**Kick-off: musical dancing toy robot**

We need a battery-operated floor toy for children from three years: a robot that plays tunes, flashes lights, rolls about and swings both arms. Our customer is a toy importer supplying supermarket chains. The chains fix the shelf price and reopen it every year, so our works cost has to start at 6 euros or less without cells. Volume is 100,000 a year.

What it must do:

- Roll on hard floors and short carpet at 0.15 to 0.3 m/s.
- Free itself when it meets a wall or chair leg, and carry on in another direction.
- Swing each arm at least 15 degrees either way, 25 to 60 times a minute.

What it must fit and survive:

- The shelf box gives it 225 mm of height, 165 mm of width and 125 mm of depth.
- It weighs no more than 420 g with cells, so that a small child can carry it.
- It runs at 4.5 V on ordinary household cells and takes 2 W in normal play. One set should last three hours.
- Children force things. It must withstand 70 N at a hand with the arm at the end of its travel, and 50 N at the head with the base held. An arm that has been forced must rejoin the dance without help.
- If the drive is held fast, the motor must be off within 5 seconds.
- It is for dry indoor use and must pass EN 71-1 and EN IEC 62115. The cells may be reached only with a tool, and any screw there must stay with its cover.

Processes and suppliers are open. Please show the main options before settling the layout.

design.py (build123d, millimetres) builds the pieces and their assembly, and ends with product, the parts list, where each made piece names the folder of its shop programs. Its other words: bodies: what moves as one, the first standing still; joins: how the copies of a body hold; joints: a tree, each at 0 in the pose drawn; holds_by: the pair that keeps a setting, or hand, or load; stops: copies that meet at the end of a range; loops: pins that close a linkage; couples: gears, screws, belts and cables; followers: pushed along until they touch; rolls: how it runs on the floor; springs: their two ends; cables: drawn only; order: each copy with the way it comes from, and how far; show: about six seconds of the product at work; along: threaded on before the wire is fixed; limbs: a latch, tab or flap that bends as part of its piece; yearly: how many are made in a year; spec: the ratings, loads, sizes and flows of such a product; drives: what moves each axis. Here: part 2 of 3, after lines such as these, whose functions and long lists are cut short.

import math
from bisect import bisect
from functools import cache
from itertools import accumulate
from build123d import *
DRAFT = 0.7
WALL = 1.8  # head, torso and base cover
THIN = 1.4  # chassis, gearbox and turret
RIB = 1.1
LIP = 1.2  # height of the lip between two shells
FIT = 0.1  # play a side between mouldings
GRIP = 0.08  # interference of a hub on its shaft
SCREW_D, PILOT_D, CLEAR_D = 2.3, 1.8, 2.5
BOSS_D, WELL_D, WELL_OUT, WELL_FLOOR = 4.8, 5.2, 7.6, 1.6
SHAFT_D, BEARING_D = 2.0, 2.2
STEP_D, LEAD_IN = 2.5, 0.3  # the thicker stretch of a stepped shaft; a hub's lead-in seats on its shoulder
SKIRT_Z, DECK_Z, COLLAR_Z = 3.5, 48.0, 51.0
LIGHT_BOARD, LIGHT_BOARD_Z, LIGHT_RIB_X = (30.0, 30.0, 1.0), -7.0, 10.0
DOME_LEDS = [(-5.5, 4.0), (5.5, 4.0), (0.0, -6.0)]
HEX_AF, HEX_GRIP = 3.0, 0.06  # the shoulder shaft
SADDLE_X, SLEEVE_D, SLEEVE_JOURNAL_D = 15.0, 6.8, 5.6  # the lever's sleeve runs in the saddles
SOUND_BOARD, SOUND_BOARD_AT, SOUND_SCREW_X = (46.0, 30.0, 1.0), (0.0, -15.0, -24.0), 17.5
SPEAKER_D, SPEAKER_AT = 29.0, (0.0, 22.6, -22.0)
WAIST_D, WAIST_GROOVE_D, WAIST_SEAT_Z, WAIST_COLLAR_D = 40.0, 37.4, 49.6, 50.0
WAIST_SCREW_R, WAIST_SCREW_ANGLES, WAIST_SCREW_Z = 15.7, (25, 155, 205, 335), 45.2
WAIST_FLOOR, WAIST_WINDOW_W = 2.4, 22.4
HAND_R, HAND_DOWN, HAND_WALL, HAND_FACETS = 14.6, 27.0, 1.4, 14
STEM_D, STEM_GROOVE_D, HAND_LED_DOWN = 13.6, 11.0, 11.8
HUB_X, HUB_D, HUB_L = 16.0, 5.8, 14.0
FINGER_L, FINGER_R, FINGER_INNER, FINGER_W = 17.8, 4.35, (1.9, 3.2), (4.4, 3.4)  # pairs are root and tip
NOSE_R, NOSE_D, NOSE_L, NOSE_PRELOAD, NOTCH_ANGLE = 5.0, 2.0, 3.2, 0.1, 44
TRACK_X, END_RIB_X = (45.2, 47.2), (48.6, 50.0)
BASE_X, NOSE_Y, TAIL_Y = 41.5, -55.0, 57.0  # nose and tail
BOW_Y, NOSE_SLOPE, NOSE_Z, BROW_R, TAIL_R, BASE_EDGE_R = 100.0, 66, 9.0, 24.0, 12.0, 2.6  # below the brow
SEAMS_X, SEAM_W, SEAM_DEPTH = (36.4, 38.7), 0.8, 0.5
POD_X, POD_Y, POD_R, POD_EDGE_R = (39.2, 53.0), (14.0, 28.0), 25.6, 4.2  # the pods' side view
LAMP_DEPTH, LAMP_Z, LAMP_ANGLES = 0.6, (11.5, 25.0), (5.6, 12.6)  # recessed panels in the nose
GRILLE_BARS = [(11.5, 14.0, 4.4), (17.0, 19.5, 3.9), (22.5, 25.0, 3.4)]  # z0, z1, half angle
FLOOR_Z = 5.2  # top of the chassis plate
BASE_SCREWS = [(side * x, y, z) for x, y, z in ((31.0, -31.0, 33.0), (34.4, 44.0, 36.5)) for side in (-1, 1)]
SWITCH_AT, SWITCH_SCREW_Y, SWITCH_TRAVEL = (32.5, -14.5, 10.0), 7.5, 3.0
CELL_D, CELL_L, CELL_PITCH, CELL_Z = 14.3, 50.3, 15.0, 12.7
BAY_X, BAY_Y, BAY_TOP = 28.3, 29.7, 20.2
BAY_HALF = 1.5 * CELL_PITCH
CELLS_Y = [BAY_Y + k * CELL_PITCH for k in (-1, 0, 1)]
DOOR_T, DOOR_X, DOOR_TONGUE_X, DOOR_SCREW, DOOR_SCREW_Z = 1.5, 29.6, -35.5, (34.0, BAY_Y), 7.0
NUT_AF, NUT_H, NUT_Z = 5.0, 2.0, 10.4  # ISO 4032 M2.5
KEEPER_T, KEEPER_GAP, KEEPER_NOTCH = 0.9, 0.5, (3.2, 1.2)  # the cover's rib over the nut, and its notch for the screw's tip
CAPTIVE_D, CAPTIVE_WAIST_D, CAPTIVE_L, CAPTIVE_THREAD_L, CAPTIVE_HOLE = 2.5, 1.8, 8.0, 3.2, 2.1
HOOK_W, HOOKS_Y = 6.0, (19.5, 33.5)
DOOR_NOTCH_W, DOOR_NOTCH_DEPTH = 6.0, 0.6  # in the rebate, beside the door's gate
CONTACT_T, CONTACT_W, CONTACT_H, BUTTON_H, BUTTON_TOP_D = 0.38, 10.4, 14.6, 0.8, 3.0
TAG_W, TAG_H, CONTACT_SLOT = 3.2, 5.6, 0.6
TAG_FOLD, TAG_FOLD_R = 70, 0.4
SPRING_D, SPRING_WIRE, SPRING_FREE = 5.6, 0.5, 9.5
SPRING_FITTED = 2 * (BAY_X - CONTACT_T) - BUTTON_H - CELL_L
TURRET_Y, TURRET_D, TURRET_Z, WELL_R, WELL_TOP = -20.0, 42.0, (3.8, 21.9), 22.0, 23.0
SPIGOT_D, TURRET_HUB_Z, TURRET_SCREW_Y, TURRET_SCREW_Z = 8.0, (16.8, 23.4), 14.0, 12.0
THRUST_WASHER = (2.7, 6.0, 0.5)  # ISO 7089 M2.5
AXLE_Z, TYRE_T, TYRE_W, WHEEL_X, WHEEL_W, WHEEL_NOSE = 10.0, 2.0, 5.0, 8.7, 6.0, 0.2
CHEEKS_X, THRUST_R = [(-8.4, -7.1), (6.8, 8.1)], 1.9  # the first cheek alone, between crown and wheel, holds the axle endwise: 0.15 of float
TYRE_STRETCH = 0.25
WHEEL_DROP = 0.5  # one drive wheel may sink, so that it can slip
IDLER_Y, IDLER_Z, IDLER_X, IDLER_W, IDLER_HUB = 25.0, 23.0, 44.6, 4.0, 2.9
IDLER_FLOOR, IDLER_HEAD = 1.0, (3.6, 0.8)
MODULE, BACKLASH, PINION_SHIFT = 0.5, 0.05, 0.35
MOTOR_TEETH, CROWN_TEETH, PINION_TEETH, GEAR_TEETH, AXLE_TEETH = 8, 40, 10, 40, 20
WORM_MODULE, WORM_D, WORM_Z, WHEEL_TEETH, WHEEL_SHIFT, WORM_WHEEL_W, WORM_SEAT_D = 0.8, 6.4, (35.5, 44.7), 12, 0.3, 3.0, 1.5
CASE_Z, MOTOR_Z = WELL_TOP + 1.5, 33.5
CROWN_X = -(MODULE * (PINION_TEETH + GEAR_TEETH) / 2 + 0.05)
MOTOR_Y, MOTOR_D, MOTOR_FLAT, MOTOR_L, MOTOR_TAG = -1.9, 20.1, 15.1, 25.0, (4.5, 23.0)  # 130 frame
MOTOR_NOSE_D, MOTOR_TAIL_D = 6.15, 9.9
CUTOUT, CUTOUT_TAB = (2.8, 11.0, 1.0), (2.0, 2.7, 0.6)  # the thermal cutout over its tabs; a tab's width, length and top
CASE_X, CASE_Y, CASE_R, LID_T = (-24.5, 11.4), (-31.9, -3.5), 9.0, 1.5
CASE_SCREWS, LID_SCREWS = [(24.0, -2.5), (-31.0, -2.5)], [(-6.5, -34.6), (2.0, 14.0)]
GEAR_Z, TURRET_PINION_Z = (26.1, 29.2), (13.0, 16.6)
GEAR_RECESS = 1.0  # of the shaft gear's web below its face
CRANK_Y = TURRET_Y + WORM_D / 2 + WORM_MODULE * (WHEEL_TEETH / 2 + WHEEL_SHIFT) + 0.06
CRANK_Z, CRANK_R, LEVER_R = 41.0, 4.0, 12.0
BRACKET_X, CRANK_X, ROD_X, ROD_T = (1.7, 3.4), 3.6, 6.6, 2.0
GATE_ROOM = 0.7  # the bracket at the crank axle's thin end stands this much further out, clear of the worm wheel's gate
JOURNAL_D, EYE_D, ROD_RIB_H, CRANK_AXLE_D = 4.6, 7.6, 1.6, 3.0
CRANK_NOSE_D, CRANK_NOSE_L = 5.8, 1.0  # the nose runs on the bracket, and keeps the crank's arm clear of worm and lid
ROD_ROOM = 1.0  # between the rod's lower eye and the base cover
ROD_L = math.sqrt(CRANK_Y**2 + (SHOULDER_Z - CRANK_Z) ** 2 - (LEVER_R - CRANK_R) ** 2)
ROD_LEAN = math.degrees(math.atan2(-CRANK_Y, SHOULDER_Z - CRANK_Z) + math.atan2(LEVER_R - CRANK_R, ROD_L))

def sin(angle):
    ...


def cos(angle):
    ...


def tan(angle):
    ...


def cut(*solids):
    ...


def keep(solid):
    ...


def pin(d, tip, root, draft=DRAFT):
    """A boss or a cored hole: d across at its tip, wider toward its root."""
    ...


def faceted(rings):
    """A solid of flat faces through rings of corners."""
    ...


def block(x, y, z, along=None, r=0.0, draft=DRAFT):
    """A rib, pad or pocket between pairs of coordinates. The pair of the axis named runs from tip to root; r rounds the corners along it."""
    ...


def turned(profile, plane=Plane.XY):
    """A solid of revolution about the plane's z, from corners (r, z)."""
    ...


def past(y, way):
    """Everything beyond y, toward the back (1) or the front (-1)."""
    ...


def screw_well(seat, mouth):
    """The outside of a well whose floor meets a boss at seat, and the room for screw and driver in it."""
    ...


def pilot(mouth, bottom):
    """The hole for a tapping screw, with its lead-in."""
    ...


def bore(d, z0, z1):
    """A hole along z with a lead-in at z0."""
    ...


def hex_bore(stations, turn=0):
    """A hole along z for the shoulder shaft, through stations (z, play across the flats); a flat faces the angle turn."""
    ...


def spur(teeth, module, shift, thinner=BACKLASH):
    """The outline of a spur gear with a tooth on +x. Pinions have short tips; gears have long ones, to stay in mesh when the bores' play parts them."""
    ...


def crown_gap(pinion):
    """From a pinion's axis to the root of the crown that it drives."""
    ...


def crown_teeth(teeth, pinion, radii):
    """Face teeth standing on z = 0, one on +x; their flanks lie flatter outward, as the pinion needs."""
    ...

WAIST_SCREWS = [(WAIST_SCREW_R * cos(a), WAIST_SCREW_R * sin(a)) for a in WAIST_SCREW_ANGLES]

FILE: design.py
def make_detent_hub():
    """Pressed on the hexagon until it butts on the lever. Two straight fingers hold their round noses in the arm's notches,
    and let go at about 45 mN m either way."""
    tip = HUB_L + FINGER_L
    stations = [(HUB_L - 5.5, 1.9, 2.2, FINGER_W[0]), (HUB_L - 2, FINGER_INNER[0], 4.6, FINGER_W[0]), (HUB_L, FINGER_INNER[0], 4.6, FINGER_W[0]), (tip, FINGER_INNER[1], 4.6, FINGER_W[1])]
    with BuildPart() as finger:
        add(faceted([[(inner, -w / 2, z), (outer, -w / 2, z), (outer, w / 2, z), (inner, w / 2, z)] for z, inner, outer, w in stations]))
        keep(pin(2 * FINGER_R, (0, 0, 0), (0, 0, tip), 0))
        add(pin(NOSE_D, (NOSE_R, 0, tip - NOSE_L), (NOSE_R, 0, tip), 0))
    with BuildPart() as hub:
        Cylinder(HUB_D / 2, HUB_L, align=(Align.CENTER, Align.CENTER, Align.MIN))
        add([finger.part, finger.part.rotate(Axis.Z, 180)])
        cut(hex_bore([(0, 0.4), (HUB_L - 6.4, 0.1), (HUB_L - 6, -HEX_GRIP), (HUB_L, -HEX_GRIP)]))
    return hub.part


# ======== Base ========


def nose_r(z):
    """The sloping nose is a cone about an upright axis far behind it; this is its radius at z."""
    return BOW_Y - NOSE_Y - 0.2 - (z - NOSE_Z) / tan(NOSE_SLOPE)


def rounded_sides(body, r):
    """The edges round a body's two flanks, except those at the floor, and the radius for them."""
    flanks = [f for f in body.faces().filter_by(GeomType.PLANE) if abs(f.normal_at().X) > 0.99]
    return [e for f in flanks for e in f.edges() if e.center().Z > 1], r


@cache
def hull(inset, edges=True):
    """The body of the base between its pods; it runs down to the floor."""
    deck, slide = DECK_Z - inset, inset / sin(NOSE_SLOPE)
    knee = NOSE_Z - inset * tan((90 - NOSE_SLOPE) / 2)
    with BuildPart() as body:
        with BuildSketch(Plane.XZ.offset(-BOW_Y)) as front:
            Polygon((0, 0), (nose_r(knee) - slide + 0.3, 0), (nose_r(knee) - slide, knee), (nose_r(deck) - slide, deck), (0, deck), align=None)
            fillet(front.vertices().filter_by(lambda v: v.X > 1 and v.Y > 20), BROW_R - inset)
            fillet(front.vertices().filter_by(lambda v: 1 < v.Y < 20), 7 - inset)
        revolve(axis=Axis((0, BOW_Y, 0), (0, 0, -1)), revolution_arc=180)
        lean = DECK_Z * tan(1)
        keep(block((inset + lean - BASE_X, BASE_X - lean - inset), (-80, TAIL_Y - lean - inset), (DECK_Z + 3.5, 0), "z", draft=1))
        fillet(body.edges().filter_by(GeomType.LINE).filter_by(Axis.X).filter_by(lambda e: e.center().Y > 0 and e.center().Z > 20), TAIL_R - inset)
        if edges:
            fillet(*rounded_sides(body, BASE_EDGE_R - inset))
    return body.part


@cache
def pod(inset):
    """The housing of the idler wheel on the +x side."""
    r, lean = POD_R - inset, 4
    (y0, y1), top = POD_Y, IDLER_Z + POD_R - inset
    with BuildPart() as body:
        with BuildSketch(Plane.YZ.offset(30)) as side:
            foot, head = (r + IDLER_Z * sin(lean)) / cos(lean), r * tan((90 - lean) / 2)
            Polygon((y0 - foot, 0), (y1 + r + 0.9, 0), (y1 + r, top), (y0 - head, top), align=None)
            fillet(side.vertices().filter_by(lambda v: v.Y > 1), r)
        extrude(amount=30)
        keep(block((POD_X[0] + 0.7 + inset, POD_X[1] - 0.7 - inset), (-50, 90), (IDLER_Z + POD_R + 3, 0), "z", draft=0.8))
        fillet(*rounded_sides(body, POD_EDGE_R - inset))
    return body.part


@cache
def base_skin(inset):
    r = WAIST_COLLAR_D / 2 - inset
    with BuildPart() as skin:
        add([hull(inset), pod(inset), pod(inset).mirror(Plane.YZ)])
        if inset:
            add(pin(2 * r - 0.2, (0, 0, WAIST_SEAT_Z - inset + 0.2), (0, 0, DECK_Z - 5)))
    return skin.part


def nose_recess(z0, z1, angle0, angle1):
    """A shallow panel in the sloping nose; its upper edge runs out along the pull."""
    sunk = LAMP_DEPTH / sin(NOSE_SLOPE)
    corners = [(nose_r(z0) + 1, z0), (nose_r(z0) - sunk, z0), (nose_r(z1) - sunk, z1), (nose_r(z1) - sunk - 0.15, z1 + 4), (nose_r(z0) + 1, z1 + 4)]
    face = Face(Wire.make_polygon([(0, BOW_Y - r, z) for r, z in corners]))
    upright = Axis((0, BOW_Y, 0), (0, 0, 1))
    return Solid.revolve(face.rotate(upright, angle0), angle1 - angle0, upright)


def nut_keeper():
    """A rib on the side wall that keeps the door's nut in its pocket when the screw pushes on it."""
    (x, y), z, (wide, high) = DOOR_SCREW, NUT_Z + NUT_H + KEEPER_GAP, KEEPER_NOTCH
    rib = block((x - NUT_AF / 2 - 0.5, BASE_X), (y - KEEPER_T / 2, y + KEEPER_T / 2), (z, DECK_Z), "z", draft=0.55)
    return (rib & hull(0.8)) - block((x - wide / 2, x + wide / 2), (y - 2, y + 2), (z + high, z - 1), "z")


def make_base_cover():
    r = WAIST_COLLAR_D / 2
    with BuildPart() as collar:
        with BuildSketch(Plane.XZ) as ring:
            Polygon((0, DECK_Z - 1), (r, DECK_Z - 1), (r - 0.2, COLLAR_Z), (0, COLLAR_Z), align=None)
            fillet(ring.vertices().filter_by(lambda v: v.X > 1 and v.Y > DECK_Z), 2)
        revolve(axis=Axis.Z)
    with BuildPart() as cap:  # the hub cap on each pod
        with BuildSketch(Plane.YZ.offset(POD_X[1] - 1.2)):
            with Locations((sum(POD_Y) / 2 + 1, IDLER_Z)):
                Circle(17)
                Polygon((-17.9, -IDLER_Z), (17.9, -IDLER_Z), (16.9, 1), (-16.9, 1), align=None)
        extrude(amount=3)
        keep(block((0, POD_X[1] - 0.1), (-50, 90), (IDLER_Z + POD_R + 3, 0), "z", draft=0.8))
    with BuildPart() as cover:
        add(hull(0))
        cut(*[block((side * (x - SEAM_W / 2), side * (x + SEAM_W / 2)), (-60, 60), (NOSE_Z + 2, 60)) - hull(SEAM_DEPTH, False) for x in SEAMS_X for side in (-1, 1)])
        add([pod(0), pod(0).mirror(Plane.YZ), collar.part])
        add([cap.part, cap.part.mirror(Plane.YZ)])
        cut(nose_recess(*LAMP_Z, *LAMP_ANGLES), nose_recess(*LAMP_Z, -LAMP_ANGLES[1], -LAMP_ANGLES[0]), *[nose_recess(z0, z1, -a, a) for z0, z1, a in GRILLE_BARS])
        cut(base_skin(WALL), block((-60, 60), (-60, 60), (-1, SKIRT_Z)))
        # The walls between hull and pods stand on the chassis, and bear the idler axle in their slots.
        cut(block((-BASE_X - 2, BASE_X + 2), (POD_Y[0] - POD_R + 3, POD_Y[1] + POD_R - 4), (0, FLOOR_Z)))
        with BuildSketch(Plane.YZ):
            with Locations((IDLER_Y, IDLER_Z - (BEARING_D - SHAFT_D) / 2 + 0.02)):
                Circle(BEARING_D / 2)
                Polygon((-3, -IDLER_Z), (3, -IDLER_Z), (BEARING_D / 2, -2), (BEARING_D / 2, 0), (-BEARING_D / 2, 0), (-BEARING_D / 2, -2), align=None)
        extrude(amount=BASE_X + 2, both=True, mode=Mode.SUBTRACT)
        add([pin(BOSS_D, (x, y, z), (x, y, DECK_Z)) & hull(0.8) for x, y, z in BASE_SCREWS])
        cut(*[pilot((x, y, z), (x, y, z + 9)) for x, y, z in BASE_SCREWS])
        add(nut_keeper())
        cut(pin(WAIST_D + 0.3, (0, 0, WAIST_SEAT_Z), (0, 0, COLLAR_Z + 1), 3))
        add(pin(WAIST_D + 3.6, (0, 0, WAIST_SEAT_Z - WAIST_FLOOR), (0, 0, WAIST_SEAT_Z - 1)))  # the thick floor of the waist's seat
        add([pin(BOSS_D + 0.8, (x, y, WAIST_SCREW_Z), (x, y, DECK_Z)) for x, y in WAIST_SCREWS])
        with BuildSketch(Plane.XY.offset(WAIST_SCREW_Z)) as window:  # the way up for rod and wires, between the shelves that carry the waist
            Circle(WAIST_D / 2 - 1.5)
            Rectangle(WAIST_WINDOW_W, WAIST_D, mode=Mode.INTERSECT)
            fillet(window.vertices(), 2)
            with Locations(*WAIST_SCREWS):
                Circle(CLEAR_D / 2)
        extrude(amount=5, mode=Mode.SUBTRACT)
        # The window's lower edge is relieved where the rod's eye and its screw swing past
        cut(pin(EYE_D + 2 * (CRANK_R + ROD_ROOM), (ROD_X - ROD_ROOM, CRANK_Y, CRANK_Z), (ROD_X + ROD_T + ROD_ROOM + 0.5, CRANK_Y, CRANK_Z), 0))
    return cover.part


def chassis_wells():
    """Wells for the screws that go up into the cover."""
    return [screw_well((x, y, z), (x, y, SKIRT_Z)) for x, y, z in BASE_SCREWS]


def case_posts():
    """Hollow posts under the gearbox's ears, and the room in them."""
    return [(pin(6.6, (x, y, CASE_Z), (x, y, FLOOR_Z - 0.5)), pin(4.0, (x, y, CASE_Z - 6.4), (x, y, SKIRT_Z - 1))) for x, y in CASE_SCREWS]


def turret_well(grow):
    return pin(2 * (WELL_R + grow), (0, TURRET_Y, WELL_TOP + grow), (0, TURRET_Y, SKIRT_Z - 1))


def cell_bay(grow):
    return block((-BAY_X - grow, BAY_X + grow), (BAY_Y - BAY_HALF - grow, BAY_Y + BAY_HALF + grow), (BAY_TOP + grow, SKIRT_Z - 1), "z", draft=0.55)


def door_outline(grow, z0, z1):
    """The door's plate, with the tongue for its hooks and the ear for its screw."""
    with BuildPart() as plate:
        with BuildSketch(Plane.XY.offset(z0)):
            with Locations((0, BAY_Y)):
                Rectangle(2 * (DOOR_X + grow), 2 * (BAY_HALF + grow - 0.05))
            with Locations((DOOR_TONGUE_X / 2, sum(HOOKS_Y) / 2)):
                Rectangle(-DOOR_TONGUE_X + 2 * grow, HOOKS_Y[1] - HOOKS_Y[0] + HOOK_W + 2 + 2 * grow)
            with Locations((DOOR_SCREW[0] - 5, DOOR_SCREW[1])):
                SlotCenterToCenter(10, WELL_OUT + 2 * grow)
        extrude(amount=z1 - z0)
    return plate.part


def door_recess(grow):
    """The rebate for the door, and the pocket for its screw well."""
    x, y = DOOR_SCREW
    return [door_outline(0.2 + grow, SKIRT_Z - 1, SKIRT_Z + DOOR_T + grow), pin(WELL_OUT + 0.3 + 2 * grow, (x, y, DOOR_SCREW_Z + grow), (x, y, SKIRT_Z - 1))]


def contact_places():
    """For each end of the bay: its side, and the y of the tag on its end contact and on its link."""
    return [(1, CELLS_Y[0], CELLS_Y[2]), (-1, CELLS_Y[2], CELLS_Y[0])]


def contact_guides():
    """Ribs on the end walls, whose lips hold the contacts by their edges."""
    guides = []
    for side, end_y, _ in contact_places():
        lip = (side * (BAY_X - CONTACT_SLOT - 1.0), side * (BAY_X - CONTACT_SLOT))
        reach = CELL_PITCH / 2 - CONTACT_W / 2 - 0.25
        for y in (BAY_Y - BAY_HALF, end_y + side * CELL_PITCH / 2, BAY_Y + BAY_HALF):
            span = (SKIRT_Z + DOOR_T + 3, BAY_TOP + 0.5)
            guides.append(block((side * (BAY_X - 1), side * (BAY_X + 0.5)), (y - reach, y + reach), span, "z", draft=0.55))
            guides.append(block(lip, (y - reach - 1.3, y + reach + 1.3), span, "z", draft=0.55))
    return guides


def make_chassis():
    """The floor of the base, with turret well, cell bay, idler saddles and screw wells."""
    sx, sy, sz = SWITCH_AT
    with BuildPart() as bay:
        add(cell_bay(0))
        cut(*contact_guides())
        for x in (-13, 13):  # cradles
            cut(block((x - RIB / 2, x + RIB / 2), (0, 60), (CELL_Z + 3.4, BAY_TOP + 1), "z") - [pin(CELL_D + 0.3, (-20, y, CELL_Z), (20, y, CELL_Z), 0) for y in CELLS_Y])
    with BuildPart() as chassis:
        inset = WALL + 0.25
        with BuildSketch(Plane.XY.offset(SKIRT_Z)) as floor:
            with Locations((0, BOW_Y)):
                Circle(BOW_Y - NOSE_Y - inset)
            with Locations((0, TAIL_Y - inset)):
                Rectangle(2 * (BASE_X - inset), 150, align=(Align.CENTER, Align.MAX), mode=Mode.INTERSECT)
            fillet(floor.vertices(), 2)
            with Locations((0, sum(POD_Y) / 2)):
                RectangleRounded(2 * (POD_X[1] - inset - 0.1), POD_Y[1] - POD_Y[0] + 2 * POD_R - 9, 2)
            with Locations(*[(side * (IDLER_X + IDLER_W / 2 + 2), IDLER_Y) for side in (-1, 1)]):
                RectangleRounded(IDLER_W + 6, 32, 1, mode=Mode.SUBTRACT)
        extrude(amount=FLOOR_Z - SKIRT_Z)
        above = block((-60, 60), (-60, 60), (FLOOR_Z - 0.5, 40))
        add([turret_well(CASE_Z - WELL_TOP) & above, cell_bay(THIN) & above, *[s & above for s in door_recess(THIN - 0.2)]])
        add([tube for tube, _ in chassis_wells() + case_posts()])
        add([block((side * (BAY_X + 1), x), (y - 1.8, y + 1.8), (BAY_TOP, FLOOR_Z - 0.5), "z") for side, (x, y, _) in zip((-1, 1), BASE_SCREWS[2:])])
        add([pin(BOSS_D, (sx, sy + way * SWITCH_SCREW_Y, sz), (sx, sy + way * SWITCH_SCREW_Y, FLOOR_Z - 0.5)) for way in (-1, 1)])
        nut_boss = block((BAY_X + 0.7, DOOR_SCREW[0] + 4), (BAY_Y - 3.8, BAY_Y + 3.8), (NUT_Z + NUT_H + 0.3, DOOR_SCREW_Z + 0.5), "z")
        add(nut_boss.fillet(3.4, [e for e in nut_boss.edges() if abs(e.tangent_at().Z) > 0.5 and e.center().X > DOOR_SCREW[0]]))
        add(block((CROWN_X - 8, CROWN_X + 8), (16, 16 + RIB), (CASE_Z, BAY_TOP + 0.5), "z"))  # rest for the motor
        for side in (-1, 1):
            add(block((side * (BAY_X - 1.6), side * BAY_X), (IDLER_Y - 3, IDLER_Y + 3), (IDLER_Z + 1.4, BAY_TOP + 0.5), "z"))
        cut(block((-BAY_X - 1, BAY_X + 1), (IDLER_Y - BEARING_D / 2, IDLER_Y + BEARING_D / 2), (IDLER_Z - SHAFT_D / 2 - FIT, 30)))
        cut(turret_well(0), bay.part, *door_recess(0))
        cut(block((-DOOR_NOTCH_W / 2, DOOR_NOTCH_W / 2), (BAY_Y, BAY_Y + BAY_HALF + DOOR_NOTCH_DEPTH), (SKIRT_Z - 1, SKIRT_Z + DOOR_T)))
        cut(bore(SPIGOT_D + 2 * FIT, CASE_Z, WELL_TOP - 1).moved(Pos(0, TURRET_Y)))
        cut(*[hole for _, holes in chassis_wells() for hole in holes], *[room for _, room in case_posts()])
        cut(*[pilot((x, y, CASE_Z), (x, y, CASE_Z - 7)) for x, y in CASE_SCREWS])
        cut(bore(CAPTIVE_D + 2 * FIT, DOOR_SCREW_Z, NUT_Z).moved(Pos(DOOR_SCREW)))
        with BuildSketch(Plane.XY.offset(NUT_Z)):  # the nut is pressed into this pocket
            with Locations(DOOR_SCREW):
                RegularPolygon((NUT_AF - 0.05) / 2, 6, major_radius=False)
        extrude(amount=NUT_H + 1, mode=Mode.SUBTRACT)
        cut(*[pilot((sx, sy + way * SWITCH_SCREW_Y, sz), (sx, sy + way * SWITCH_SCREW_Y, SKIRT_Z - 0.5)) for way in (-1, 1)])
        cut(block((sx - 1.9, sx + 1.9), (sy - 3.5, sy + 3.5), (0, FLOOR_Z + 1)))  # slot for the switch's knob
        for y in HOOKS_Y:
            cut(block((DOOR_TONGUE_X - 0.2, -BAY_X - THIN - 0.3), (y - HOOK_W / 2 - 0.3, y + HOOK_W / 2 + 0.3), (0, 10)))
            cut(block((DOOR_TONGUE_X - 3, DOOR_TONGUE_X), (y - HOOK_W / 2 - 0.3, y + HOOK_W / 2 + 0.3), (FLOOR_Z, 10)))
        for side, *tags in contact_places():
            cut(*[block((side * (BAY_X - CONTACT_SLOT), side * BAY_X), (y - TAG_W / 2 - 0.4, y + TAG_W / 2 + 0.4), (BAY_TOP - 0.5, BAY_TOP + 3)) for y in tags])
    return chassis.part


def make_battery_door():
    """Two hooks at one end and a sunk screw at the other. The screw's thread is larger than its hole, so it stays with the door."""
    top = SKIRT_Z + DOOR_T
    with BuildPart() as door:
        add([door_outline(0.03, SKIRT_Z, top), pin(WELL_OUT - 0.1, (*DOOR_SCREW, DOOR_SCREW_Z), (*DOOR_SCREW, top - 0.2))])
        with BuildSketch(Plane.XZ):
            with Locations((DOOR_TONGUE_X, FLOOR_Z + 0.05)):
                Polygon((0, -1), (1.3, -1), (1.3, 0.7), (0.8, 1.3), (-2.3, 1.3), (-2.3, 0.4), (-1.7, 0), (0, 0), align=None)
        hook = extrude(amount=HOOK_W / 2, both=True, mode=Mode.PRIVATE)
        add([hook.moved(Pos(0, y)) for y in HOOKS_Y])
        add([block((-15, 15), (y - 0.5, y + 0.5), (CELL_Z - CELL_D / 2 - 0.15, top - 0.2)) for y in CELLS_Y])  # ribs under the cells
        cut(pin(WELL_D, (*DOOR_SCREW, DOOR_SCREW_Z - WELL_FLOOR), (*DOOR_SCREW, SKIRT_Z - 1)), pin(CAPTIVE_HOLE, (*DOOR_SCREW, SKIRT_Z), (*DOOR_SCREW, DOOR_SCREW_Z), 0))
    return door.part


def contact_outline(buttons):
    """Corners of a contact in the flat, with its first button at the origin; +y is up."""
    x0, x1 = -CONTACT_W / 2, (buttons - 1) * CELL_PITCH + CONTACT_W / 2
    y0, y1 = -CONTACT_H / 2, CONTACT_H / 2
    lug = [(TAG_W / 2, y1, 0.3), (TAG_W / 2, y1 + TAG_H, 1.0), (-TAG_W / 2, y1 + TAG_H, 1.0), (-TAG_W / 2, y1, 0.3)]
    return [(x0, y0, 0.5), (x1, y0, 0.5), (x1, y1, 1.0), *lug, (x0, y1, 1.0)]


TAG_HOLE = (0, CONTACT_H / 2 + TAG_H - 1.6, 1.2)


FOLD_Y = CONTACT_H / 2 + THIN + 0.1
FOLD_AXIS = Axis((0, FOLD_Y, CONTACT_T + TAG_FOLD_R), (1, 0, 0))
FOLD_L = math.radians(TAG_FOLD) * (TAG_FOLD_R + CONTACT_T / 2)
FOLDED = Pos(FOLD_AXIS.position) * Rot(TAG_FOLD, 0, 0) * Pos(-FOLD_AXIS.position) * Pos(0, -FOLD_L)  # where the flat tag comes to lie


def contact(buttons, fitted=True):
    """Once it is fitted, its tag is folded over the bay's roof and keeps it in."""
    corners = contact_outline(buttons)
    r = BUTTON_TOP_D / 2
    with BuildPart() as plate:
        with BuildSketch() as flat:
            Polygon(*[c[:2] for c in corners], align=None)
            for x, y, radius in corners:
                fillet(flat.vertices().sort_by_distance((x, y, 0))[0], radius)
            with Locations(TAG_HOLE[:2]):
                Circle(TAG_HOLE[2] / 2, mode=Mode.SUBTRACT)
        extrude(amount=CONTACT_T)
        for k in range(buttons):
            button = turned([(0, 0), (r + BUTTON_H, 0), (r, BUTTON_H), (0, BUTTON_H)]).moved(Pos(k * CELL_PITCH, 0))
            add(button.moved(Pos(0, 0, CONTACT_T)))
            cut(button)
        if fitted:
            tip = plate.part & past(FOLD_Y + FOLD_L, 1)
            cut(past(FOLD_Y, 1))
            add([Solid.revolve(plate.faces().sort_by(Axis.Y)[-1], TAG_FOLD, FOLD_AXIS), tip.moved(FOLDED)])
    return plate.part


def make_end_contact():
    return contact(1)


def make_link_contact():
    return contact(2)


def make_cell_spring():
    # The room that the coil takes when fitted
    with BuildPart() as spring:
        with BuildSketch():
            Circle(SPRING_D / 2)
            Circle(SPRING_D / 2 - SPRING_WIRE, mode=Mode.SUBTRACT)
        extrude(amount=SPRING_FITTED)
    return spring.part


# ======== Gearbox ========


def case_room(grow, z0, z1, draft=DRAFT):
    """The rooms for the gears and for the motor, or with grow their walls; they widen from z0 to z1."""
    gears = block((CASE_X[0] - grow, CASE_X[1] + grow), (CASE_Y[0] - grow, CASE_Y[1] + grow), (z0, z1), "z", draft=draft)
    upright = [e for e in gears.edges() if abs(e.tangent_at().Z) > 0.5 and e.center().Y < TURRET_Y]
    return [gears.fillet(CASE_R + grow, upright), motor_room(grow, z0, z1, draft)]


def motor_room(grow, z0, z1, draft=DRAFT):
    half = MOTOR_D / 2 + FIT + grow
    return block((CROWN_X - half, CROWN_X + half), (MOTOR_Y - 0.05 - grow, MOTOR_Y + MOTOR_L + 0.2 + grow), (z0, z1), "z", draft=draft)


def motor_seats():
    return [pin(MOTOR_NOSE_D + FIT, (CROWN_X, CASE_Y[1] - 1, MOTOR_Z), (CROWN_X, MOTOR_Y + 1, MOTOR_Z), 0), pin(MOTOR_TAIL_D + FIT, (CROWN_X, MOTOR_Y + MOTOR_L - 1, MOTOR_Z), (CROWN_X, MOTOR_Y + MOTOR_L + 3, MOTOR_Z), 0)]


CASE_FLOOR = MOTOR_Z - MOTOR_FLAT / 2 - 0.05
CROWN_ROOT = MOTOR_Z - crown_gap(MOTOR_TEETH)
CROWN_SPAN = (GEAR_Z[0] + 0.2, MOTOR_Z - 1.1)
THRUST_Z = TURRET_HUB_Z[1] + THRUST_WASHER[2]


def lid_screw_web(width, z0, z1, along=None):
    """It ties the rear lid screw's boss, or its ear, to the motor's wall; the screw's head stands clear of the hood."""
    x, y = LID_SCREWS[1]
    return block((CROWN_X + MOTOR_D / 2 + THIN / 2, x), (y - width / 2, y + width / 2), (z0, z1), along)


def make_gearbox_case():
    with BuildPart() as case:
        add(case_room(THIN, CASE_Z, MOTOR_Z))
        with BuildSketch(Plane.XY.offset(CASE_Z)):  # ears
            for x, y in CASE_SCREWS:
                with BuildLine():
                    Line((x, y), (math.copysign(10, x) + CROWN_X / 2, y - 6))
                trace(line_width=7)
                with Locations((x, y)):
                    Circle(3.7)
        extrude(amount=THIN)
        add([pin(BOSS_D, (x, y, CASE_Z), (x, y, MOTOR_Z)) for x, y in LID_SCREWS])
        add(lid_screw_web(BOSS_D - 0.6, CASE_Z, MOTOR_Z, "z"))
        add(pin(SPIGOT_D, (0, TURRET_Y, THRUST_Z), (0, TURRET_Y, CASE_Z + 0.5), 0))  # centres the case in the chassis, and bears on the turret's washer
        cut(*case_room(0, CASE_FLOOR, MOTOR_Z + 1), *motor_seats())
        add([pin(5, (0, TURRET_Y, GEAR_Z[0] - 0.05), (0, TURRET_Y, CASE_Z + 1), 0), pin(3.8, (CROWN_X, TURRET_Y, CROWN_SPAN[0] - 0.05), (CROWN_X, TURRET_Y, CASE_Z + 1), 0)])
        cut(bore(STEP_D + FIT, THRUST_Z, MOTOR_Z).moved(Pos(0, TURRET_Y)), bore(SHAFT_D + 0.05, CROWN_SPAN[0] - 0.05, CASE_Z).moved(Pos(CROWN_X, TURRET_Y)))
        cut(*[pilot((x, y, MOTOR_Z), (x, y, CASE_Z + 1)) for x, y in LID_SCREWS], *[pin(CLEAR_D, (x, y, CASE_Z), (x, y, MOTOR_Z), 0) for x, y in CASE_SCREWS])
    return case.part


def lid_hoods(grow):
    """The rooms over the motor and its pinion."""
    top = MOTOR_Z + MOTOR_FLAT / 2 + 0.1 + grow
    return [motor_room(grow, top, MOTOR_Z - 0.5), block((CROWN_X - 3.3 - grow, CROWN_X + 3.3 + grow), (MOTOR_Y - 10.5 - grow, CASE_Y[1] + grow), (MOTOR_Z + 3.3 + grow, MOTOR_Z - 0.5), "z")]


def make_gearbox_lid():
    """The lid, with the motor's hood and the two brackets for the crank axle."""
    top = MOTOR_Z + LID_T
    with BuildPart() as lid:
        add(case_room(THIN + 0.1, top, MOTOR_Z, 0)[0])
        add([*[pin(6.4, (x, y, top), (x, y, MOTOR_Z), 0) for x, y in LID_SCREWS], lid_screw_web(6.4, MOTOR_Z, top)])
        add([hood & block((-40, 40), (-40, 40), (MOTOR_Z, 50)) for hood in lid_hoods(THIN)])
        for side, out in ((-1, GATE_ROOM), (1, 0)):
            bracket = block((side * (BRACKET_X[0] + out + 0.1), side * (BRACKET_X[1] + out - 0.1)), (CRANK_Y - 3.2, CRANK_Y + 3.2), (CRANK_Z + 3.3, top - 0.5), "z", draft=0.6)
            add(bracket.fillet(2.2, [e for e in bracket.edges().group_by(Axis.Z)[-1] if abs(e.tangent_at().X) > 0.5]))
        add([pin(4.6, (x, TURRET_Y, z), (x, TURRET_Y, CROWN_SPAN[1] + 0.2), 0) for x, z in ((0, WORM_Z[0] - 0.15), (CROWN_X, top + 0.9))])
        cut(*lid_hoods(0), *motor_seats())
        cut(bore(BEARING_D - 0.05, CROWN_SPAN[1] + 0.2, top + 1).moved(Pos(0, TURRET_Y)), bore(SHAFT_D + 0.05, CROWN_SPAN[1] + 0.2, top - 0.3).moved(Pos(CROWN_X, TURRET_Y)))
        cut(block((BRACKET_X[1] + 0.05, CASE_X[1] - 0.2), (CRANK_Y - 5.6, CRANK_Y + 5.6), (MOTOR_Z - 1, top + 1)))  # window for the crank
        cut(block((-1.65, 1.65), (CRANK_Y - 2.5, CRANK_Y + 2.5), (top - 0.3, top + 1)))
        cut(*[block((CROWN_X + side * MOTOR_TAG[0] - 1.5, CROWN_X + side * MOTOR_TAG[0] + 1.5), (MOTOR_Y + MOTOR_TAG[1] - 1, MOTOR_Y + MOTOR_TAG[1] + 1), (MOTOR_Z + 5, 50)) for side in (-1, 1)])
        x, half = CROWN_X + MOTOR_TAG[0], CUTOUT[0] / 2 + 0.4
        cut(block((x - half, x + half), (MOTOR_Y + MOTOR_TAG[1] - CUTOUT[1] - 0.6, MOTOR_Y + MOTOR_TAG[1]), (MOTOR_Z + 5, 50)))  # slot for the thermal cutout
        cut(*[pin(CLEAR_D, (x, y, MOTOR_Z), (x, y, top), 0) for x, y in LID_SCREWS])
        cut(*[pin(d + 2 * FIT, (0, CRANK_Y, CRANK_Z), (side * (BRACKET_X[1] + GATE_ROOM + 0.1), CRANK_Y, CRANK_Z), 0) for side, d in ((-1, STEP_D), (1, CRANK_AXLE_D))])
    return lid.part


def pinion(teeth, width, grip=GRIP):
    with BuildPart() as gear:
        extrude(spur(teeth, MODULE, PINION_SHIFT), amount=width, dir=(0, 0, 1))
        cut(bore(SHAFT_D - grip, 0, width))
    return gear.part


MOTOR_PINION_W = 4.5

def make_motor_pinion():
    return pinion(MOTOR_TEETH, MOTOR_PINION_W, grip=0.05)


def make_turret_pinion():
    return pinion(PINION_TEETH, TURRET_PINION_Z[1] - TURRET_PINION_Z[0])


def make_crown_gear():
    """A crown on top and a pinion below, free on its pin; z = 0 is the root of the crown's teeth."""
    r, disc = MODULE * CROWN_TEETH / 2, GEAR_Z[1] + 0.3 - CROWN_ROOT
    low, high = (z - CROWN_ROOT for z in CROWN_SPAN)
    with BuildPart() as gear:
        with BuildSketch(Plane.XY.offset(low)):
            add(spur(PINION_TEETH, MODULE, PINION_SHIFT))
        extrude(amount=disc - low, dir=(0, 0, 1))
        add(turned([(0, disc), (r + 1.15, disc), (r + 1.15, 0), (2.1, 0), (2.1, high), (0, high)]))
        add(crown_teeth(CROWN_TEETH, MOTOR_TEETH, (r - 0.3, r + 1.05)))
        cut(bore(SHAFT_D + FIT, low, high))
    return gear.part


def make_shaft_gear():
    width = GEAR_Z[1] - GEAR_Z[0]
    with BuildPart() as gear:
        with BuildSketch(Plane.XY.offset(0.5)):
            add(spur(GEAR_TEETH, MODULE, -PINION_SHIFT))
        extrude(amount=width - 0.5, dir=(0, 0, 1))
        cut(turned([(2.6, width - GEAR_RECESS), (8, width - GEAR_RECESS), (8.1, width), (2.5, width)]))
        add(pin(5, (0, 0, 0), (0, 0, 1), 0))
        cut(bore(SHAFT_D - GRIP, 0, width))
    return gear.part


def make_worm():
    """One right-hand start; at z = 0 the thread lies on +x."""
    lead, length = math.pi * WORM_MODULE, WORM_Z[1] - WORM_Z[0]
    pitch_r = WORM_D / 2
    root, tip = pitch_r - 1.15 * WORM_MODULE, pitch_r + 0.95 * WORM_MODULE
    half = lambda r: lead / 4 + 0.05 + (r - pitch_r) * tan(20)
    gap = Face(Wire.make_polygon([(r, 0, side * half(r) - 1.5 * lead) for r, side in ((root, -1), (tip + 0.2, -1), (tip + 0.2, 1), (root, 1))]))
    turn = Solid.sweep(gap, Edge.make_helix(lead, lead, pitch_r, (0, 0, -1.5 * lead)), is_frenet=True)
    with BuildPart() as worm:
        add(turned([(0, 0), (root - 0.1, 0), (tip, 1.0), (tip, length - 1.0), (root - 0.1, length), (0, length)]).rotate(Axis.Z, 40))
        for k in range(6):
            cut(turn.moved(Pos(0, 0, k * lead)))
        cut(bore(WORM_SEAT_D - GRIP, 0, length))
    return worm.part


def make_worm_wheel():
    with BuildPart() as gear:
        with BuildSketch(Plane.XY.offset(-WORM_WHEEL_W / 2)):
            add(spur(WHEEL_TEETH, WORM_MODULE, WHEEL_SHIFT, 0.16))
        extrude(amount=WORM_WHEEL_W, dir=(0, 0, 1))
        cut(bore(STEP_D - GRIP, WORM_WHEEL_W / 2, -WORM_WHEEL_W / 2))
    return gear.part


CRANK_FACE = ROD_X - 0.2
CRANK_T = CRANK_FACE - CRANK_X
JOURNAL_L, ROD_SCREW_L, ROD_WASHER_D = ROD_T + 0.4, 5.0, 7.0


def crank_arm(reach, hub_d, thickness=CRANK_T):
    """An arm along +x, whose face is z = 0."""
    with BuildPart() as arm:
        with BuildSketch():
            Circle(hub_d / 2)
            with Locations((reach, 0)):
                Circle(JOURNAL_D / 2 + 0.8)
            Polygon((0, -hub_d / 2 + 0.4), (reach, -JOURNAL_D / 2 - 0.4), (reach, JOURNAL_D / 2 + 0.4), (0, hub_d / 2 - 0.4), align=None)
        extrude(amount=-thickness)
    return arm.part


def make_crank():
    """With a nose toward the bracket, a journal for the rod, and a hole for the screw that keeps it on."""
    with BuildPart() as crank:
        add([crank_arm(CRANK_R, 6.6, CRANK_T - CRANK_NOSE_L), pin(JOURNAL_D, (CRANK_R, 0, JOURNAL_L), (CRANK_R, 0, -0.5), 0)])
        add(pin(CRANK_NOSE_D, (0, 0, -CRANK_T), (0, 0, -0.5), 0))
        cut(bore(CRANK_AXLE_D - GRIP, -CRANK_T, 0), pilot((CRANK_R, 0, JOURNAL_L), (CRANK_R, 0, -CRANK_T - 0.1)))
    return crank.part


def make_lever():
    """The hexagon clocks it to the detent hubs. Its sleeve runs in the torso's saddles, and spaces the hubs.
    The rod lies beside its flat face as the chest goes on, and then takes a shoulder screw."""
    ends, shoulders = ([side * x - CRANK_FACE for side in (-1, 1)] for x in (HUB_X, SADDLE_X - RIB / 2 - 0.15))
    with BuildPart() as lever:
        add([crank_arm(LEVER_R, SLEEVE_D + 1), pin(BOSS_D, (LEVER_R, 0, -ROD_SCREW_L - 0.5), (LEVER_R, 0, -1))])
        cut(pilot((LEVER_R, 0, 0), (LEVER_R, 0, -ROD_SCREW_L - 0.6)))
        add([pin(d, (0, 0, z), (0, 0, -1)) for d, span in ((SLEEVE_D, shoulders), (SLEEVE_JOURNAL_D, ends)) for z in span])
        cut(hex_bore([(ends[0], 0.45), (-3.1, 0.08), (-2.7, -HEX_GRIP), (2.1, -HEX_GRIP), (2.5, 0.08), (ends[1], 0.45)], ROD_LEAN))
    return lever.part


def make_push_rod():
    with BuildPart() as rod:
        with BuildSketch() as outline:
            Rectangle(ROD_L, 3.6, align=(Align.MIN, Align.CENTER))
            with Locations((0, 0), (ROD_L, 0)):
                Circle(EYE_D / 2)
            fillet(outline.vertices().filter_by(lambda v: abs(v.Y) > 1), 3)
            with Locations((0, 0), (ROD_L, 0)):
                Circle(JOURNAL_D / 2 + FIT, mode=Mode.SUBTRACT)
        extrude(amount=ROD_T)
        add(block((5, ROD_L - 5), (-0.6, 0.6), (ROD_T + ROD_RIB_H, ROD_T - 0.2), "z", draft=1))  # rib against buckling when both arms are held
    return rod.part


# ======== Turret, with its origin on the floor, and wheels ========


def make_turret_body():
    """Its long hub takes the wheels' tilt on the upright shaft; the hub's small nose carries the toy under a steel washer."""
    (z0, z1), (foot, nose) = TURRET_Z, TURRET_HUB_Z
    r = TURRET_D / 2
    with BuildPart() as body:
        with BuildSketch(Plane.XZ):
            outside = [(r, z0), (r - 0.25, z1 - 0.6), (r - 0.85, z1), (3.2, z1), (THRUST_R + 0.1, nose), (0, nose)]
            Polygon(*outside, (0, foot), (2.7, foot), (2.8, z1 - 1.2), (r - 0.25 - THIN, z1 - 1.2), (r - THIN, z0), align=None)
        revolve(axis=Axis.Z)
        for side, cheek in zip((-1, 1), CHEEKS_X):
            add(block(cheek, (-5, 5), (AXLE_Z, z1 - 1), "z", draft=0.55))
            add(pin(BOSS_D, (0, side * TURRET_SCREW_Y, TURRET_SCREW_Z), (0, side * TURRET_SCREW_Y, z1 - 1)))
            cut(pilot((0, side * TURRET_SCREW_Y, TURRET_SCREW_Z), (0, side * TURRET_SCREW_Y, z1 - 1.6)))
        cut(bore(STEP_D + FIT, foot, CASE_Z), pin(STEP_D + 2 * FIT, (-10, 0, AXLE_Z - 0.05), (10, 0, AXLE_Z - 0.05), 0))
    return body.part


def turret_wells():
    return [screw_well((0, side * TURRET_SCREW_Y, TURRET_SCREW_Z), (0, side * TURRET_SCREW_Y, TURRET_Z[0] - 1.4)) for side in (-1, 1)]


def make_turret_cover():
    z, r = TURRET_Z[0], TURRET_D / 2
    with BuildPart() as cover:
        with BuildSketch(Plane.XZ):
            Polygon((0, z - 1.5), (r - 0.6, z - 1.5), (r, z - 0.9), (r, z), (r - THIN - FIT, z), (r - THIN - 0.2, z + LIP), (r - THIN - 1.1, z + LIP), (r - THIN - 1.2, z), (0, z), align=None)
        revolve(axis=Axis.Z)
        for side, cheek, drop in zip((-1, 1), CHEEKS_X, (0, WHEEL_DROP)):
            add(block(cheek, (-4, 4), (AXLE_Z, z - 0.5), "z", draft=0.55))
            cut(block((cheek[0] - 1, cheek[1] + 1), (-STEP_D / 2 - FIT, STEP_D / 2 + FIT), (AXLE_Z - STEP_D / 2 - FIT - drop, AXLE_Z + 1)))
            cut(block((side * (WHEEL_X - 0.15), side * (WHEEL_X + WHEEL_W + 0.6)), (-8.8, 8.8), (0, z + 0.01)))
        cut(block((-crown_gap(PINION_TEETH) - 2.1, -1.7), (-3.4, 3.4), (z - 0.45, z + 1)))  # room under the axle crown
        for tube, holes in turret_wells():
            add(tube)
            cut(*holes)
    return cover.part


CROWN_NOSE = 1.5


def make_axle_crown():
    """z = 0 is the root of its teeth. Its nose stops on the axle's collar, and its back runs on the turret's cheek."""
    r, back = MODULE * AXLE_TEETH / 2, crown_gap(PINION_TEETH) + CHEEKS_X[0][1] + 0.05
    with BuildPart() as gear:
        with BuildSketch(Plane.XZ):
            Polygon((0, back), (THRUST_R, back), (2.4, back + 0.3), (2.4, -1.3), (r + 1.25, -1.3), (r + 1.25, 0), (2.4, 0), (2.4, CROWN_NOSE), (0, CROWN_NOSE), align=None)
        revolve(axis=Axis.Z)
        add(crown_teeth(AXLE_TEETH, PINION_TEETH, (r - 0.2, r + 1.2)))
        cut(bore(STEP_D - GRIP, CROWN_NOSE, back))
    return gear.part


def make_drive_wheel():
    r = AXLE_Z - TYRE_T
    with BuildPart() as wheel:
        with BuildSketch(Plane.XZ):
            rim = [(r + 0.7, 0.2), (r + 0.7, WHEEL_W - TYRE_W), (r, WHEEL_W - TYRE_W), (r - 0.05, WHEEL_W), (r - 1.2, WHEEL_W), (r - 1.3, 1.5)]
            Polygon((0, -WHEEL_NOSE), (THRUST_R, -WHEEL_NOSE), (2.4, 0.2), *rim, (2.4, 1.5), (2.3, WHEEL_W), (0, WHEEL_W), align=None)
        revolve(axis=Axis.Z)
        cut(bore(SHAFT_D - GRIP, -WHEEL_NOSE, WHEEL_W))
    return wheel.part


def make_tyre():
    with BuildPart() as tyre:
        with BuildSketch(Plane.XZ) as section:
            with Locations((AXLE_Z - TYRE_T - TYRE_STRETCH, 0)):
                Rectangle(TYRE_T + TYRE_STRETCH, TYRE_W, align=Align.MIN)
            fillet(section.vertices().group_by(Axis.X)[-1], 1.2)
        revolve(axis=Axis.Z)
    return tyre.part


def idler_wheel(hole):
    r = IDLER_Z
    with BuildPart() as wheel:
        with BuildSketch(Plane.XZ):
            rim = [(r - 0.5, 0), (r, 1.2), (r, IDLER_W - 1.2), (r - 0.5, IDLER_W), (r - 1.5, IDLER_W), (r - 1.6, 1.3)]
            Polygon((0, -IDLER_HUB), (2.4, -IDLER_HUB), (2.45, 0), *rim, (2.45, 1.3), (2.4, IDLER_W), (0, IDLER_W), align=None)
        revolve(axis=Axis.Z)
        with BuildSketch(Plane.XY.offset(1)):  # spokes
            with PolarLocations(r / 2, 6):
                Rectangle(r - 2.6, 0.9)
        extrude(amount=IDLER_W - 1.5)
        cut(hole)
    return wheel.part


def make_idler_wheel():
    """The axle is pressed to the floor of its bore."""
    return idler_wheel(bore(SHAFT_D - GRIP, -IDLER_HUB, IDLER_W - IDLER_FLOOR))


def make_free_idler_wheel():
    """It spins under the axle's head, so that the toy turns without skidding a wheel."""
    return idler_wheel(bore(BEARING_D, IDLER_W, -IDLER_HUB))


# ======== Steel shafts, along z from 0, as stretches (diameter, end) ========
# Each hub passes freely over the knurls before its own, and stops on a shoulder or flush with the end.

SHAFT_CHAMFER = 0.2
DRIVE_AXLE_X, IDLER_AXLE_X, CRANK_AXLE_X = -WHEEL_X - WHEEL_W, -IDLER_X - IDLER_W - 2 * FIT - IDLER_HEAD[1], -CRANK_X - GATE_ROOM  # where they start
COLLAR_X = CROWN_NOSE - crown_gap(PINION_TEETH)
DRIVE_AXLE = [(d, x - DRIVE_AXLE_X) for d, x in ((SHAFT_D, WHEEL_NOSE - WHEEL_X), (STEP_D, COLLAR_X), (STEP_D + 0.5, COLLAR_X + 1), (STEP_D, WHEEL_X - WHEEL_NOSE), (SHAFT_D, -DRIVE_AXLE_X))]
IDLER_AXLE = [IDLER_HEAD, (SHAFT_D, IDLER_X + IDLER_W - IDLER_FLOOR - IDLER_AXLE_X)]
UPRIGHT_SHAFT = [(d, z - TURRET_PINION_Z[0]) for d, z in ((SHAFT_D, TURRET_PINION_Z[1]), (STEP_D, GEAR_Z[0]), (SHAFT_D, WORM_Z[0]), (WORM_SEAT_D, WORM_Z[1]))]
CRANK_AXLE = [(d, x - CRANK_AXLE_X) for d, x in ((STEP_D, WORM_WHEEL_W / 2), (CRANK_AXLE_D, CRANK_FACE))]
SHOULDER_SHAFT_L = 2 * (END_RIB_X[1] + 0.6)


def shaft_profile(stretches):
    """Corners (r, z). A small step is a cone, as in the mouth of the hub that stops on it."""
    c, first, (last, length) = SHAFT_CHAMFER, stretches[0][0], stretches[-1]
    corners = [(0, 0), (first / 2 - c, 0), (first / 2, c)]
    for (d0, z), (d1, _) in zip(stretches, stretches[1:]):
        run = LEAD_IN * (abs(d1 - d0) < 1)
        corners += [(d0 / 2, z - run * (d0 < d1)), (d1 / 2, z + run * (d0 > d1))]
    return [*corners, (last / 2, length - c), (last / 2 - c, length), (0, length)]


def shaft(stretches):
    # Drawn without its knurls
    with BuildPart() as rod:
        with BuildSketch(Plane.XZ):
            Polygon(*shaft_profile(stretches), align=None)
        revolve(axis=Axis.Z)
    return rod.part


def make_drive_axle():
    return shaft(DRIVE_AXLE)


def make_idler_axle():
    return shaft(IDLER_AXLE)


def make_upright_shaft():
    return shaft(UPRIGHT_SHAFT)


def make_crank_axle():
    return shaft(CRANK_AXLE)


def make_shoulder_shaft():
    """Bright hexagon bar, with flats toward x."""
    with BuildPart() as bar:
        with BuildSketch():
            RegularPolygon(HEX_AF / 2, 6, major_radius=False, rotation=30)
        extrude(amount=SHOULDER_SHAFT_L)
        chamfer(bar.edges().filter_by(Plane.XY), SHAFT_CHAMFER)
    return bar.part


# ======== Boards, each with its underside on z = 0 ========

PAD_HOLE, PAD_PITCH, LED_PITCH = 0.9, 2.54, 2.54
SOCKET_HOLE, SOCKET_PITCH = 0.8, 2.0  # JST PH


def pad_row(x, y, count, along=(1, 0), pitch=PAD_PITCH):
    return [(x + along[0] * (k - (count - 1) / 2) * pitch, y + along[1] * (k - (count - 1) / 2) * pitch) for k in range(count)]


SOCKET_ROW = 11.5
SOCKETS = {"base": (-5.0, -SOCKET_ROW, 4), "head": (-3.0, SOCKET_ROW, 5), "left hand": (17.0, SOCKET_ROW, 2), "right hand": (-17.0, SOCKET_ROW, 2), "speaker": (-17.0, -SOCKET_ROW, 2)}
SOUND_PADS = {name: pad_row(*socket, pitch=SOCKET_PITCH) for name, socket in SOCKETS.items()}
LIGHT_PADS = {"feed": pad_row(-12.4, 4.0, 5, (0, 1)), "right eye": pad_row(-12.4, -6.0, 2, (0, 1)), "left eye": pad_row(12.4, -6.0, 2, (0, 1))}
BOARD_R, BOARD_SCREW_HOLE, BOARD_NOTCH = 1.5, 2.6, (1.6, 1.5)


def make_sound_board():
    # Drawn without its parts; the sound chip is soldered, not bonded
    with BuildPart() as board:
        with BuildSketch():
            RectangleRounded(*SOUND_BOARD[:2], BOARD_R)
            with Locations((-SOUND_SCREW_X, 0), (SOUND_SCREW_X, 0)):
                Circle(BOARD_SCREW_HOLE / 2, mode=Mode.SUBTRACT)
            with Locations(*[p for row in SOUND_PADS.values() for p in row]):
                Circle(SOCKET_HOLE / 2, mode=Mode.SUBTRACT)
        extrude(amount=SOUND_BOARD[2])
    return board.part


def make_light_board():
    # Drawn without its resistors
    with BuildPart() as board:
        with BuildSketch():
            RectangleRounded(*LIGHT_BOARD[:2], BOARD_R)
            with Locations(*[(x, side * LIGHT_BOARD[1] / 2) for x in (-LIGHT_RIB_X, LIGHT_RIB_X) for side in (-1, 1)]):
                RectangleRounded(BOARD_NOTCH[0], 2 * BOARD_NOTCH[1], 0.5, mode=Mode.SUBTRACT)
            with Locations(*[p for row in [*LIGHT_PADS.values(), *(pad_row(x, y, 2) for x, y in DOME_LEDS)] for p in row]):
                Circle(PAD_HOLE / 2, mode=Mode.SUBTRACT)
        extrude(amount=LIGHT_BOARD[2])
    return board.part


# ======== Bought parts ========

LED_LEG, WIRE_D = 4.0, 0.9


def make_led(d):
    """A leaded lamp with its flange on z = 0."""
    with BuildPart() as led:
        with BuildSketch(Plane.XZ) as lens:
            Polygon((0, 0), (d / 2 + 0.4, 0), (d / 2 + 0.4, 1), (d / 2, 1), (d / 2, 1.72 * d), (0, 1.72 * d), align=None)
            fillet(lens.vertices().group_by(Axis.Y)[-1].sort_by(Axis.X)[-1], d / 2 - 0.1)
        revolve(axis=Axis.Z)
        add([pin(0.6, (x, 0, 0), (x, 0, -LED_LEG), 0) for x in (-LED_PITCH / 2, LED_PITCH / 2)])
    return led.part


def make_screw(length, washer=0.0, shoulder=0.0):
    """A pan-head tapping screw with a cross recess; washer is the diameter of a flange under its head."""
    r, tip = SCREW_D / 2, -shoulder - length
    neck = [(r, -shoulder), (JOURNAL_D / 2 - 0.3, -shoulder), (JOURNAL_D / 2, 0.3 - shoulder), (JOURNAL_D / 2, 0)] if shoulder else [(r, 0)]
    flange = [(washer / 2, 0), (washer / 2, 0.5), (2.2, 0.5)] if washer else [(2.2, 0)]
    with BuildPart() as screw:
        add(turned([(0, tip), (0.25, tip), (r, tip + 1.84), *neck, *flange, (2.2, 1.1), (1.9, 1.65), (1.45, 1.9), (0, 1.9)]))
        cut(*[block((-a, a), (-b, b), (0.7, 2), "z", draft=d) for a, b, d in ((1.1, 0.2, 3), (0.2, 1.1, 3))])
    return screw.part


def make_captive_screw():
    """A pan-head machine screw, waisted between its head and a short thread."""
    r, waist, start = CAPTIVE_D / 2, CAPTIVE_WAIST_D / 2, CAPTIVE_THREAD_L - CAPTIVE_L
    with BuildPart() as screw:
        add(turned([(0, -CAPTIVE_L), (r - 0.3, -CAPTIVE_L), (r, 0.3 - CAPTIVE_L), (r, start), (waist, start), (waist, 0), (2.25, 0), (2.25, 1.0), (1.9, 1.5), (1.45, 1.7), (0, 1.7)]))
        cut(*[block((-a, a), (-b, b), (0.6, 2), "z", draft=3) for a, b in ((1.1, 0.2), (0.2, 1.1))])
    return screw.part


def make_nut():
    with BuildPart() as nut:
        with BuildSketch():
            RegularPolygon(NUT_AF / 2, 6, major_radius=False)
            Circle(CAPTIVE_D / 2, mode=Mode.SUBTRACT)
        extrude(amount=NUT_H)
    return nut.part


def make_thrust_washer():
    hole, d, t = THRUST_WASHER
    with BuildPart() as washer:
        with BuildSketch():
            Circle(d / 2)
            Circle(hole / 2, mode=Mode.SUBTRACT)
        extrude(amount=t)
    return washer.part


def make_cell():
    with BuildPart() as cell:
        r = CELL_D / 2
        add(turned([(0, 0), (r - 0.4, 0), (r, 0.5), (r, CELL_L - 1.7), (r - 0.4, CELL_L - 1.2), (2.55, CELL_L - 1.2), (2.55, CELL_L), (0, CELL_L)]))
    return cell.part


MOTOR_SHAFT_L, MOTOR_TAG_H = 9.4, 2.6


def make_motor():
    """The can of a 130 motor, with its two bosses and solder tags; the shaft leaves z = 0 toward +z."""
    with BuildPart() as can:
        with BuildSketch():
            Circle(MOTOR_D / 2)
            Rectangle(MOTOR_D, MOTOR_FLAT, mode=Mode.INTERSECT)
        extrude(amount=-MOTOR_L)
        add([pin(MOTOR_NOSE_D, (0, 0, 0), (0, 0, 1.7), 0), pin(MOTOR_TAIL_D, (0, 0, -MOTOR_L), (0, 0, -MOTOR_L - 2.3), 0)])
        add([block((x - 1, x + 1), (MOTOR_FLAT / 2, MOTOR_FLAT / 2 + MOTOR_TAG_H), (-MOTOR_TAG[1] - 0.15, -MOTOR_TAG[1] + 0.15)) for x in (-MOTOR_TAG[0], MOTOR_TAG[0])])
        cut(pin(SHAFT_D + 0.04, (0, 0, 2), (0, 0, -MOTOR_L - 1), 0), pin(13.2, (0, 0, -2), (0, 0, -17), 0))
    return can.part


def make_motor_rotor():
    with BuildPart() as rotor:
        add([pin(SHAFT_D, (0, 0, MOTOR_SHAFT_L), (0, 0, -MOTOR_L - 0.9), 0), pin(12.6, (0, 0, -2.1), (0, 0, -16.9), 0)])
    return rotor.part


def make_motor_capacitor():
    """A ceramic disc whose legs lie against the motor's tags, on y = 0."""
    with BuildPart() as disc:
        add(pin(4.6, (0, 3.2, -0.6), (0, 3.2, 1.2), 0))
        add(block((-MOTOR_TAG[0] - 0.25, MOTOR_TAG[0] + 0.25), (1.5, 2.0), (-0.25, 0.25)))
        add([block((x - 0.25, x + 0.25), (0, 1.6), (-0.25, 0.25)) for x in (-MOTOR_TAG[0], MOTOR_TAG[0])])
    return disc.part


def make_thermal_cutout():
    """A flat cut-off lying on the motor's can, z = 0. One tab meets the motor's tag at y = 0; the other takes the wire."""
    (w, length, h), (tab_w, tab_l, top) = CUTOUT, CUTOUT_TAB
    with BuildPart() as cutout:
        add(block((-w / 2, w / 2), (tab_l - length, -tab_l), (0, h)))
        add(block((-tab_w / 2, tab_w / 2), (-length, 0), (top - 0.2, top)))
    return cutout.part


FUSE_D, FUSE_PITCH, FUSE_LEG = 7.4, 5.1, 5.0


def make_fuse():
    """A leaded disc. Its legs run along y under z = 0, the first from the origin."""
    with BuildPart() as disc:
        centre = (FUSE_PITCH / 2, FUSE_LEG + FUSE_D / 2)
        add(pin(FUSE_D, (*centre, -1.55), (*centre, 1.05), 0))
        add([block((x - 0.25, x + 0.25), (0, centre[1]), (-0.5, 0)) for x in (0, FUSE_PITCH)])
    return disc.part


SOCKET_Y, SOCKET_H, SOCKET_FLOOR, SOCKET_WALL, PLUG_H, PLUG_GRIP, CRIMP_Z = (-1.7, 2.8), 6.0, 1.5, 0.5, 8.0, 0.04, 6.0  # JST PH


def socket_half(count):
    return (count - 1) * SOCKET_PITCH / 2 + 1.95


def make_socket(count):
    """A shrouded header standing on z = 0, with a slot for its plug's key."""
    half, wall = socket_half(count), SOCKET_WALL
    with BuildPart() as socket:
        add(block((-half, half), SOCKET_Y, (0, SOCKET_H)))
        cut(block((wall - half, half - wall), (SOCKET_Y[0] + wall, SOCKET_Y[1] - wall), (SOCKET_FLOOR, PLUG_H)), block((1.5 - half, half - 1.5), (-2, 0), (2, PLUG_H)))
        add([block((x - 0.25, x + 0.25), (-0.25, 0.25), (-3.4, 1)) for x, _ in pad_row(0, 0, count, pitch=SOCKET_PITCH)])
    return socket.part


def make_plug(count):
    """A keyed housing as it sits in its socket; its crimp contacts grip the wires by their insulation."""
    half, wall = socket_half(count), SOCKET_WALL - PLUG_GRIP / 2
    span = (SOCKET_Y[0] + wall, SOCKET_Y[1] - wall)
    with BuildPart() as plug:
        add([block((wall - half, half - wall), span, (SOCKET_FLOOR, PLUG_H)), block((-half, half), span, (PLUG_H - 1.1, PLUG_H))])
        add(block((1.6 - half, half - 1.6), (SOCKET_Y[0], 0), (2.2, PLUG_H)))
        cut(*[pin(WIRE_D + 0.1, (x, 0, CRIMP_Z), (x, 0, PLUG_H), 0) for x, _ in pad_row(0, 0, count, pitch=SOCKET_PITCH)])
    return plug.part


SWITCH_H, SWITCH_PIN = 5.4, 3.0


def make_switch():
    """A slide switch hanging knob down, with its flange on z = 0; the knob slides along y."""
    with BuildPart() as body:
        with BuildSketch():
            RectangleRounded(5.8, 19.6, 1)
            with Locations((0, -SWITCH_SCREW_Y), (0, SWITCH_SCREW_Y)):
                Circle(CLEAR_D / 2, mode=Mode.SUBTRACT)
        extrude(amount=0.5)
        add(block((-2.9, 2.9), (-5.2, 5.2), (0, SWITCH_H)))
        add([block((-0.7, 0.7), (k * SWITCH_PIN - 0.2, k * SWITCH_PIN + 0.2), (SWITCH_H, SWITCH_H + 2.6)) for k in (-1, 0, 1)])
        cut(block((-1.55, 1.55), (-3, 3), (-1, 1)), block((-2.15, 2.15), (-4.55, 4.55), (0.5, 3.1)))
    return body.part


def make_switch_knob():
    with BuildPart() as knob:
        add([block((-1.5, 1.5), (-1.5, 1.5), (-8, 1)), block((-2.1, 2.1), (-3, 3), (0.55, 3.05))])
    return knob.part


def make_stem_relief():
    """A plug of hot-melt glue round the two wires in a hand's stem."""
    with BuildPart() as plug:
        add(pin(STEM_GROOVE_D - 2 * HAND_WALL - 0.06, (0, 0, -1.2), (0, 0, 2), 0))
        cut(*[pin(WIRE_D + 0.1, (x, 0, -2), (x, 0, 3), 0) for x in (-LED_PITCH / 2, LED_PITCH / 2)])
    return plug.part


def make_speaker():
    """A film-cone speaker with its rim on z = 0 and its magnet toward +z."""
    r = SPEAKER_D / 2
    with BuildPart() as speaker:
        add(turned([(0, 0.8), (4, 1.4), (r - 1.3, 0.5), (r - 1.3, 0), (r, 0), (r, 2.2), (r - 2, 2.4), (7, 4.2), (7, 7), (0, 7)]))
        add(block((-5, 5), (-12, -8.5), (2, 4.4)))  # solder tags
    return speaker.part


# ======== Places ========

X, Y, Z = Vector(1, 0, 0), Vector(0, 1, 0), Vector(0, 0, 1)


def frame(origin, z_dir, x_dir=None):
    return Plane(origin, x_dir=x_dir, z_dir=z_dir).location
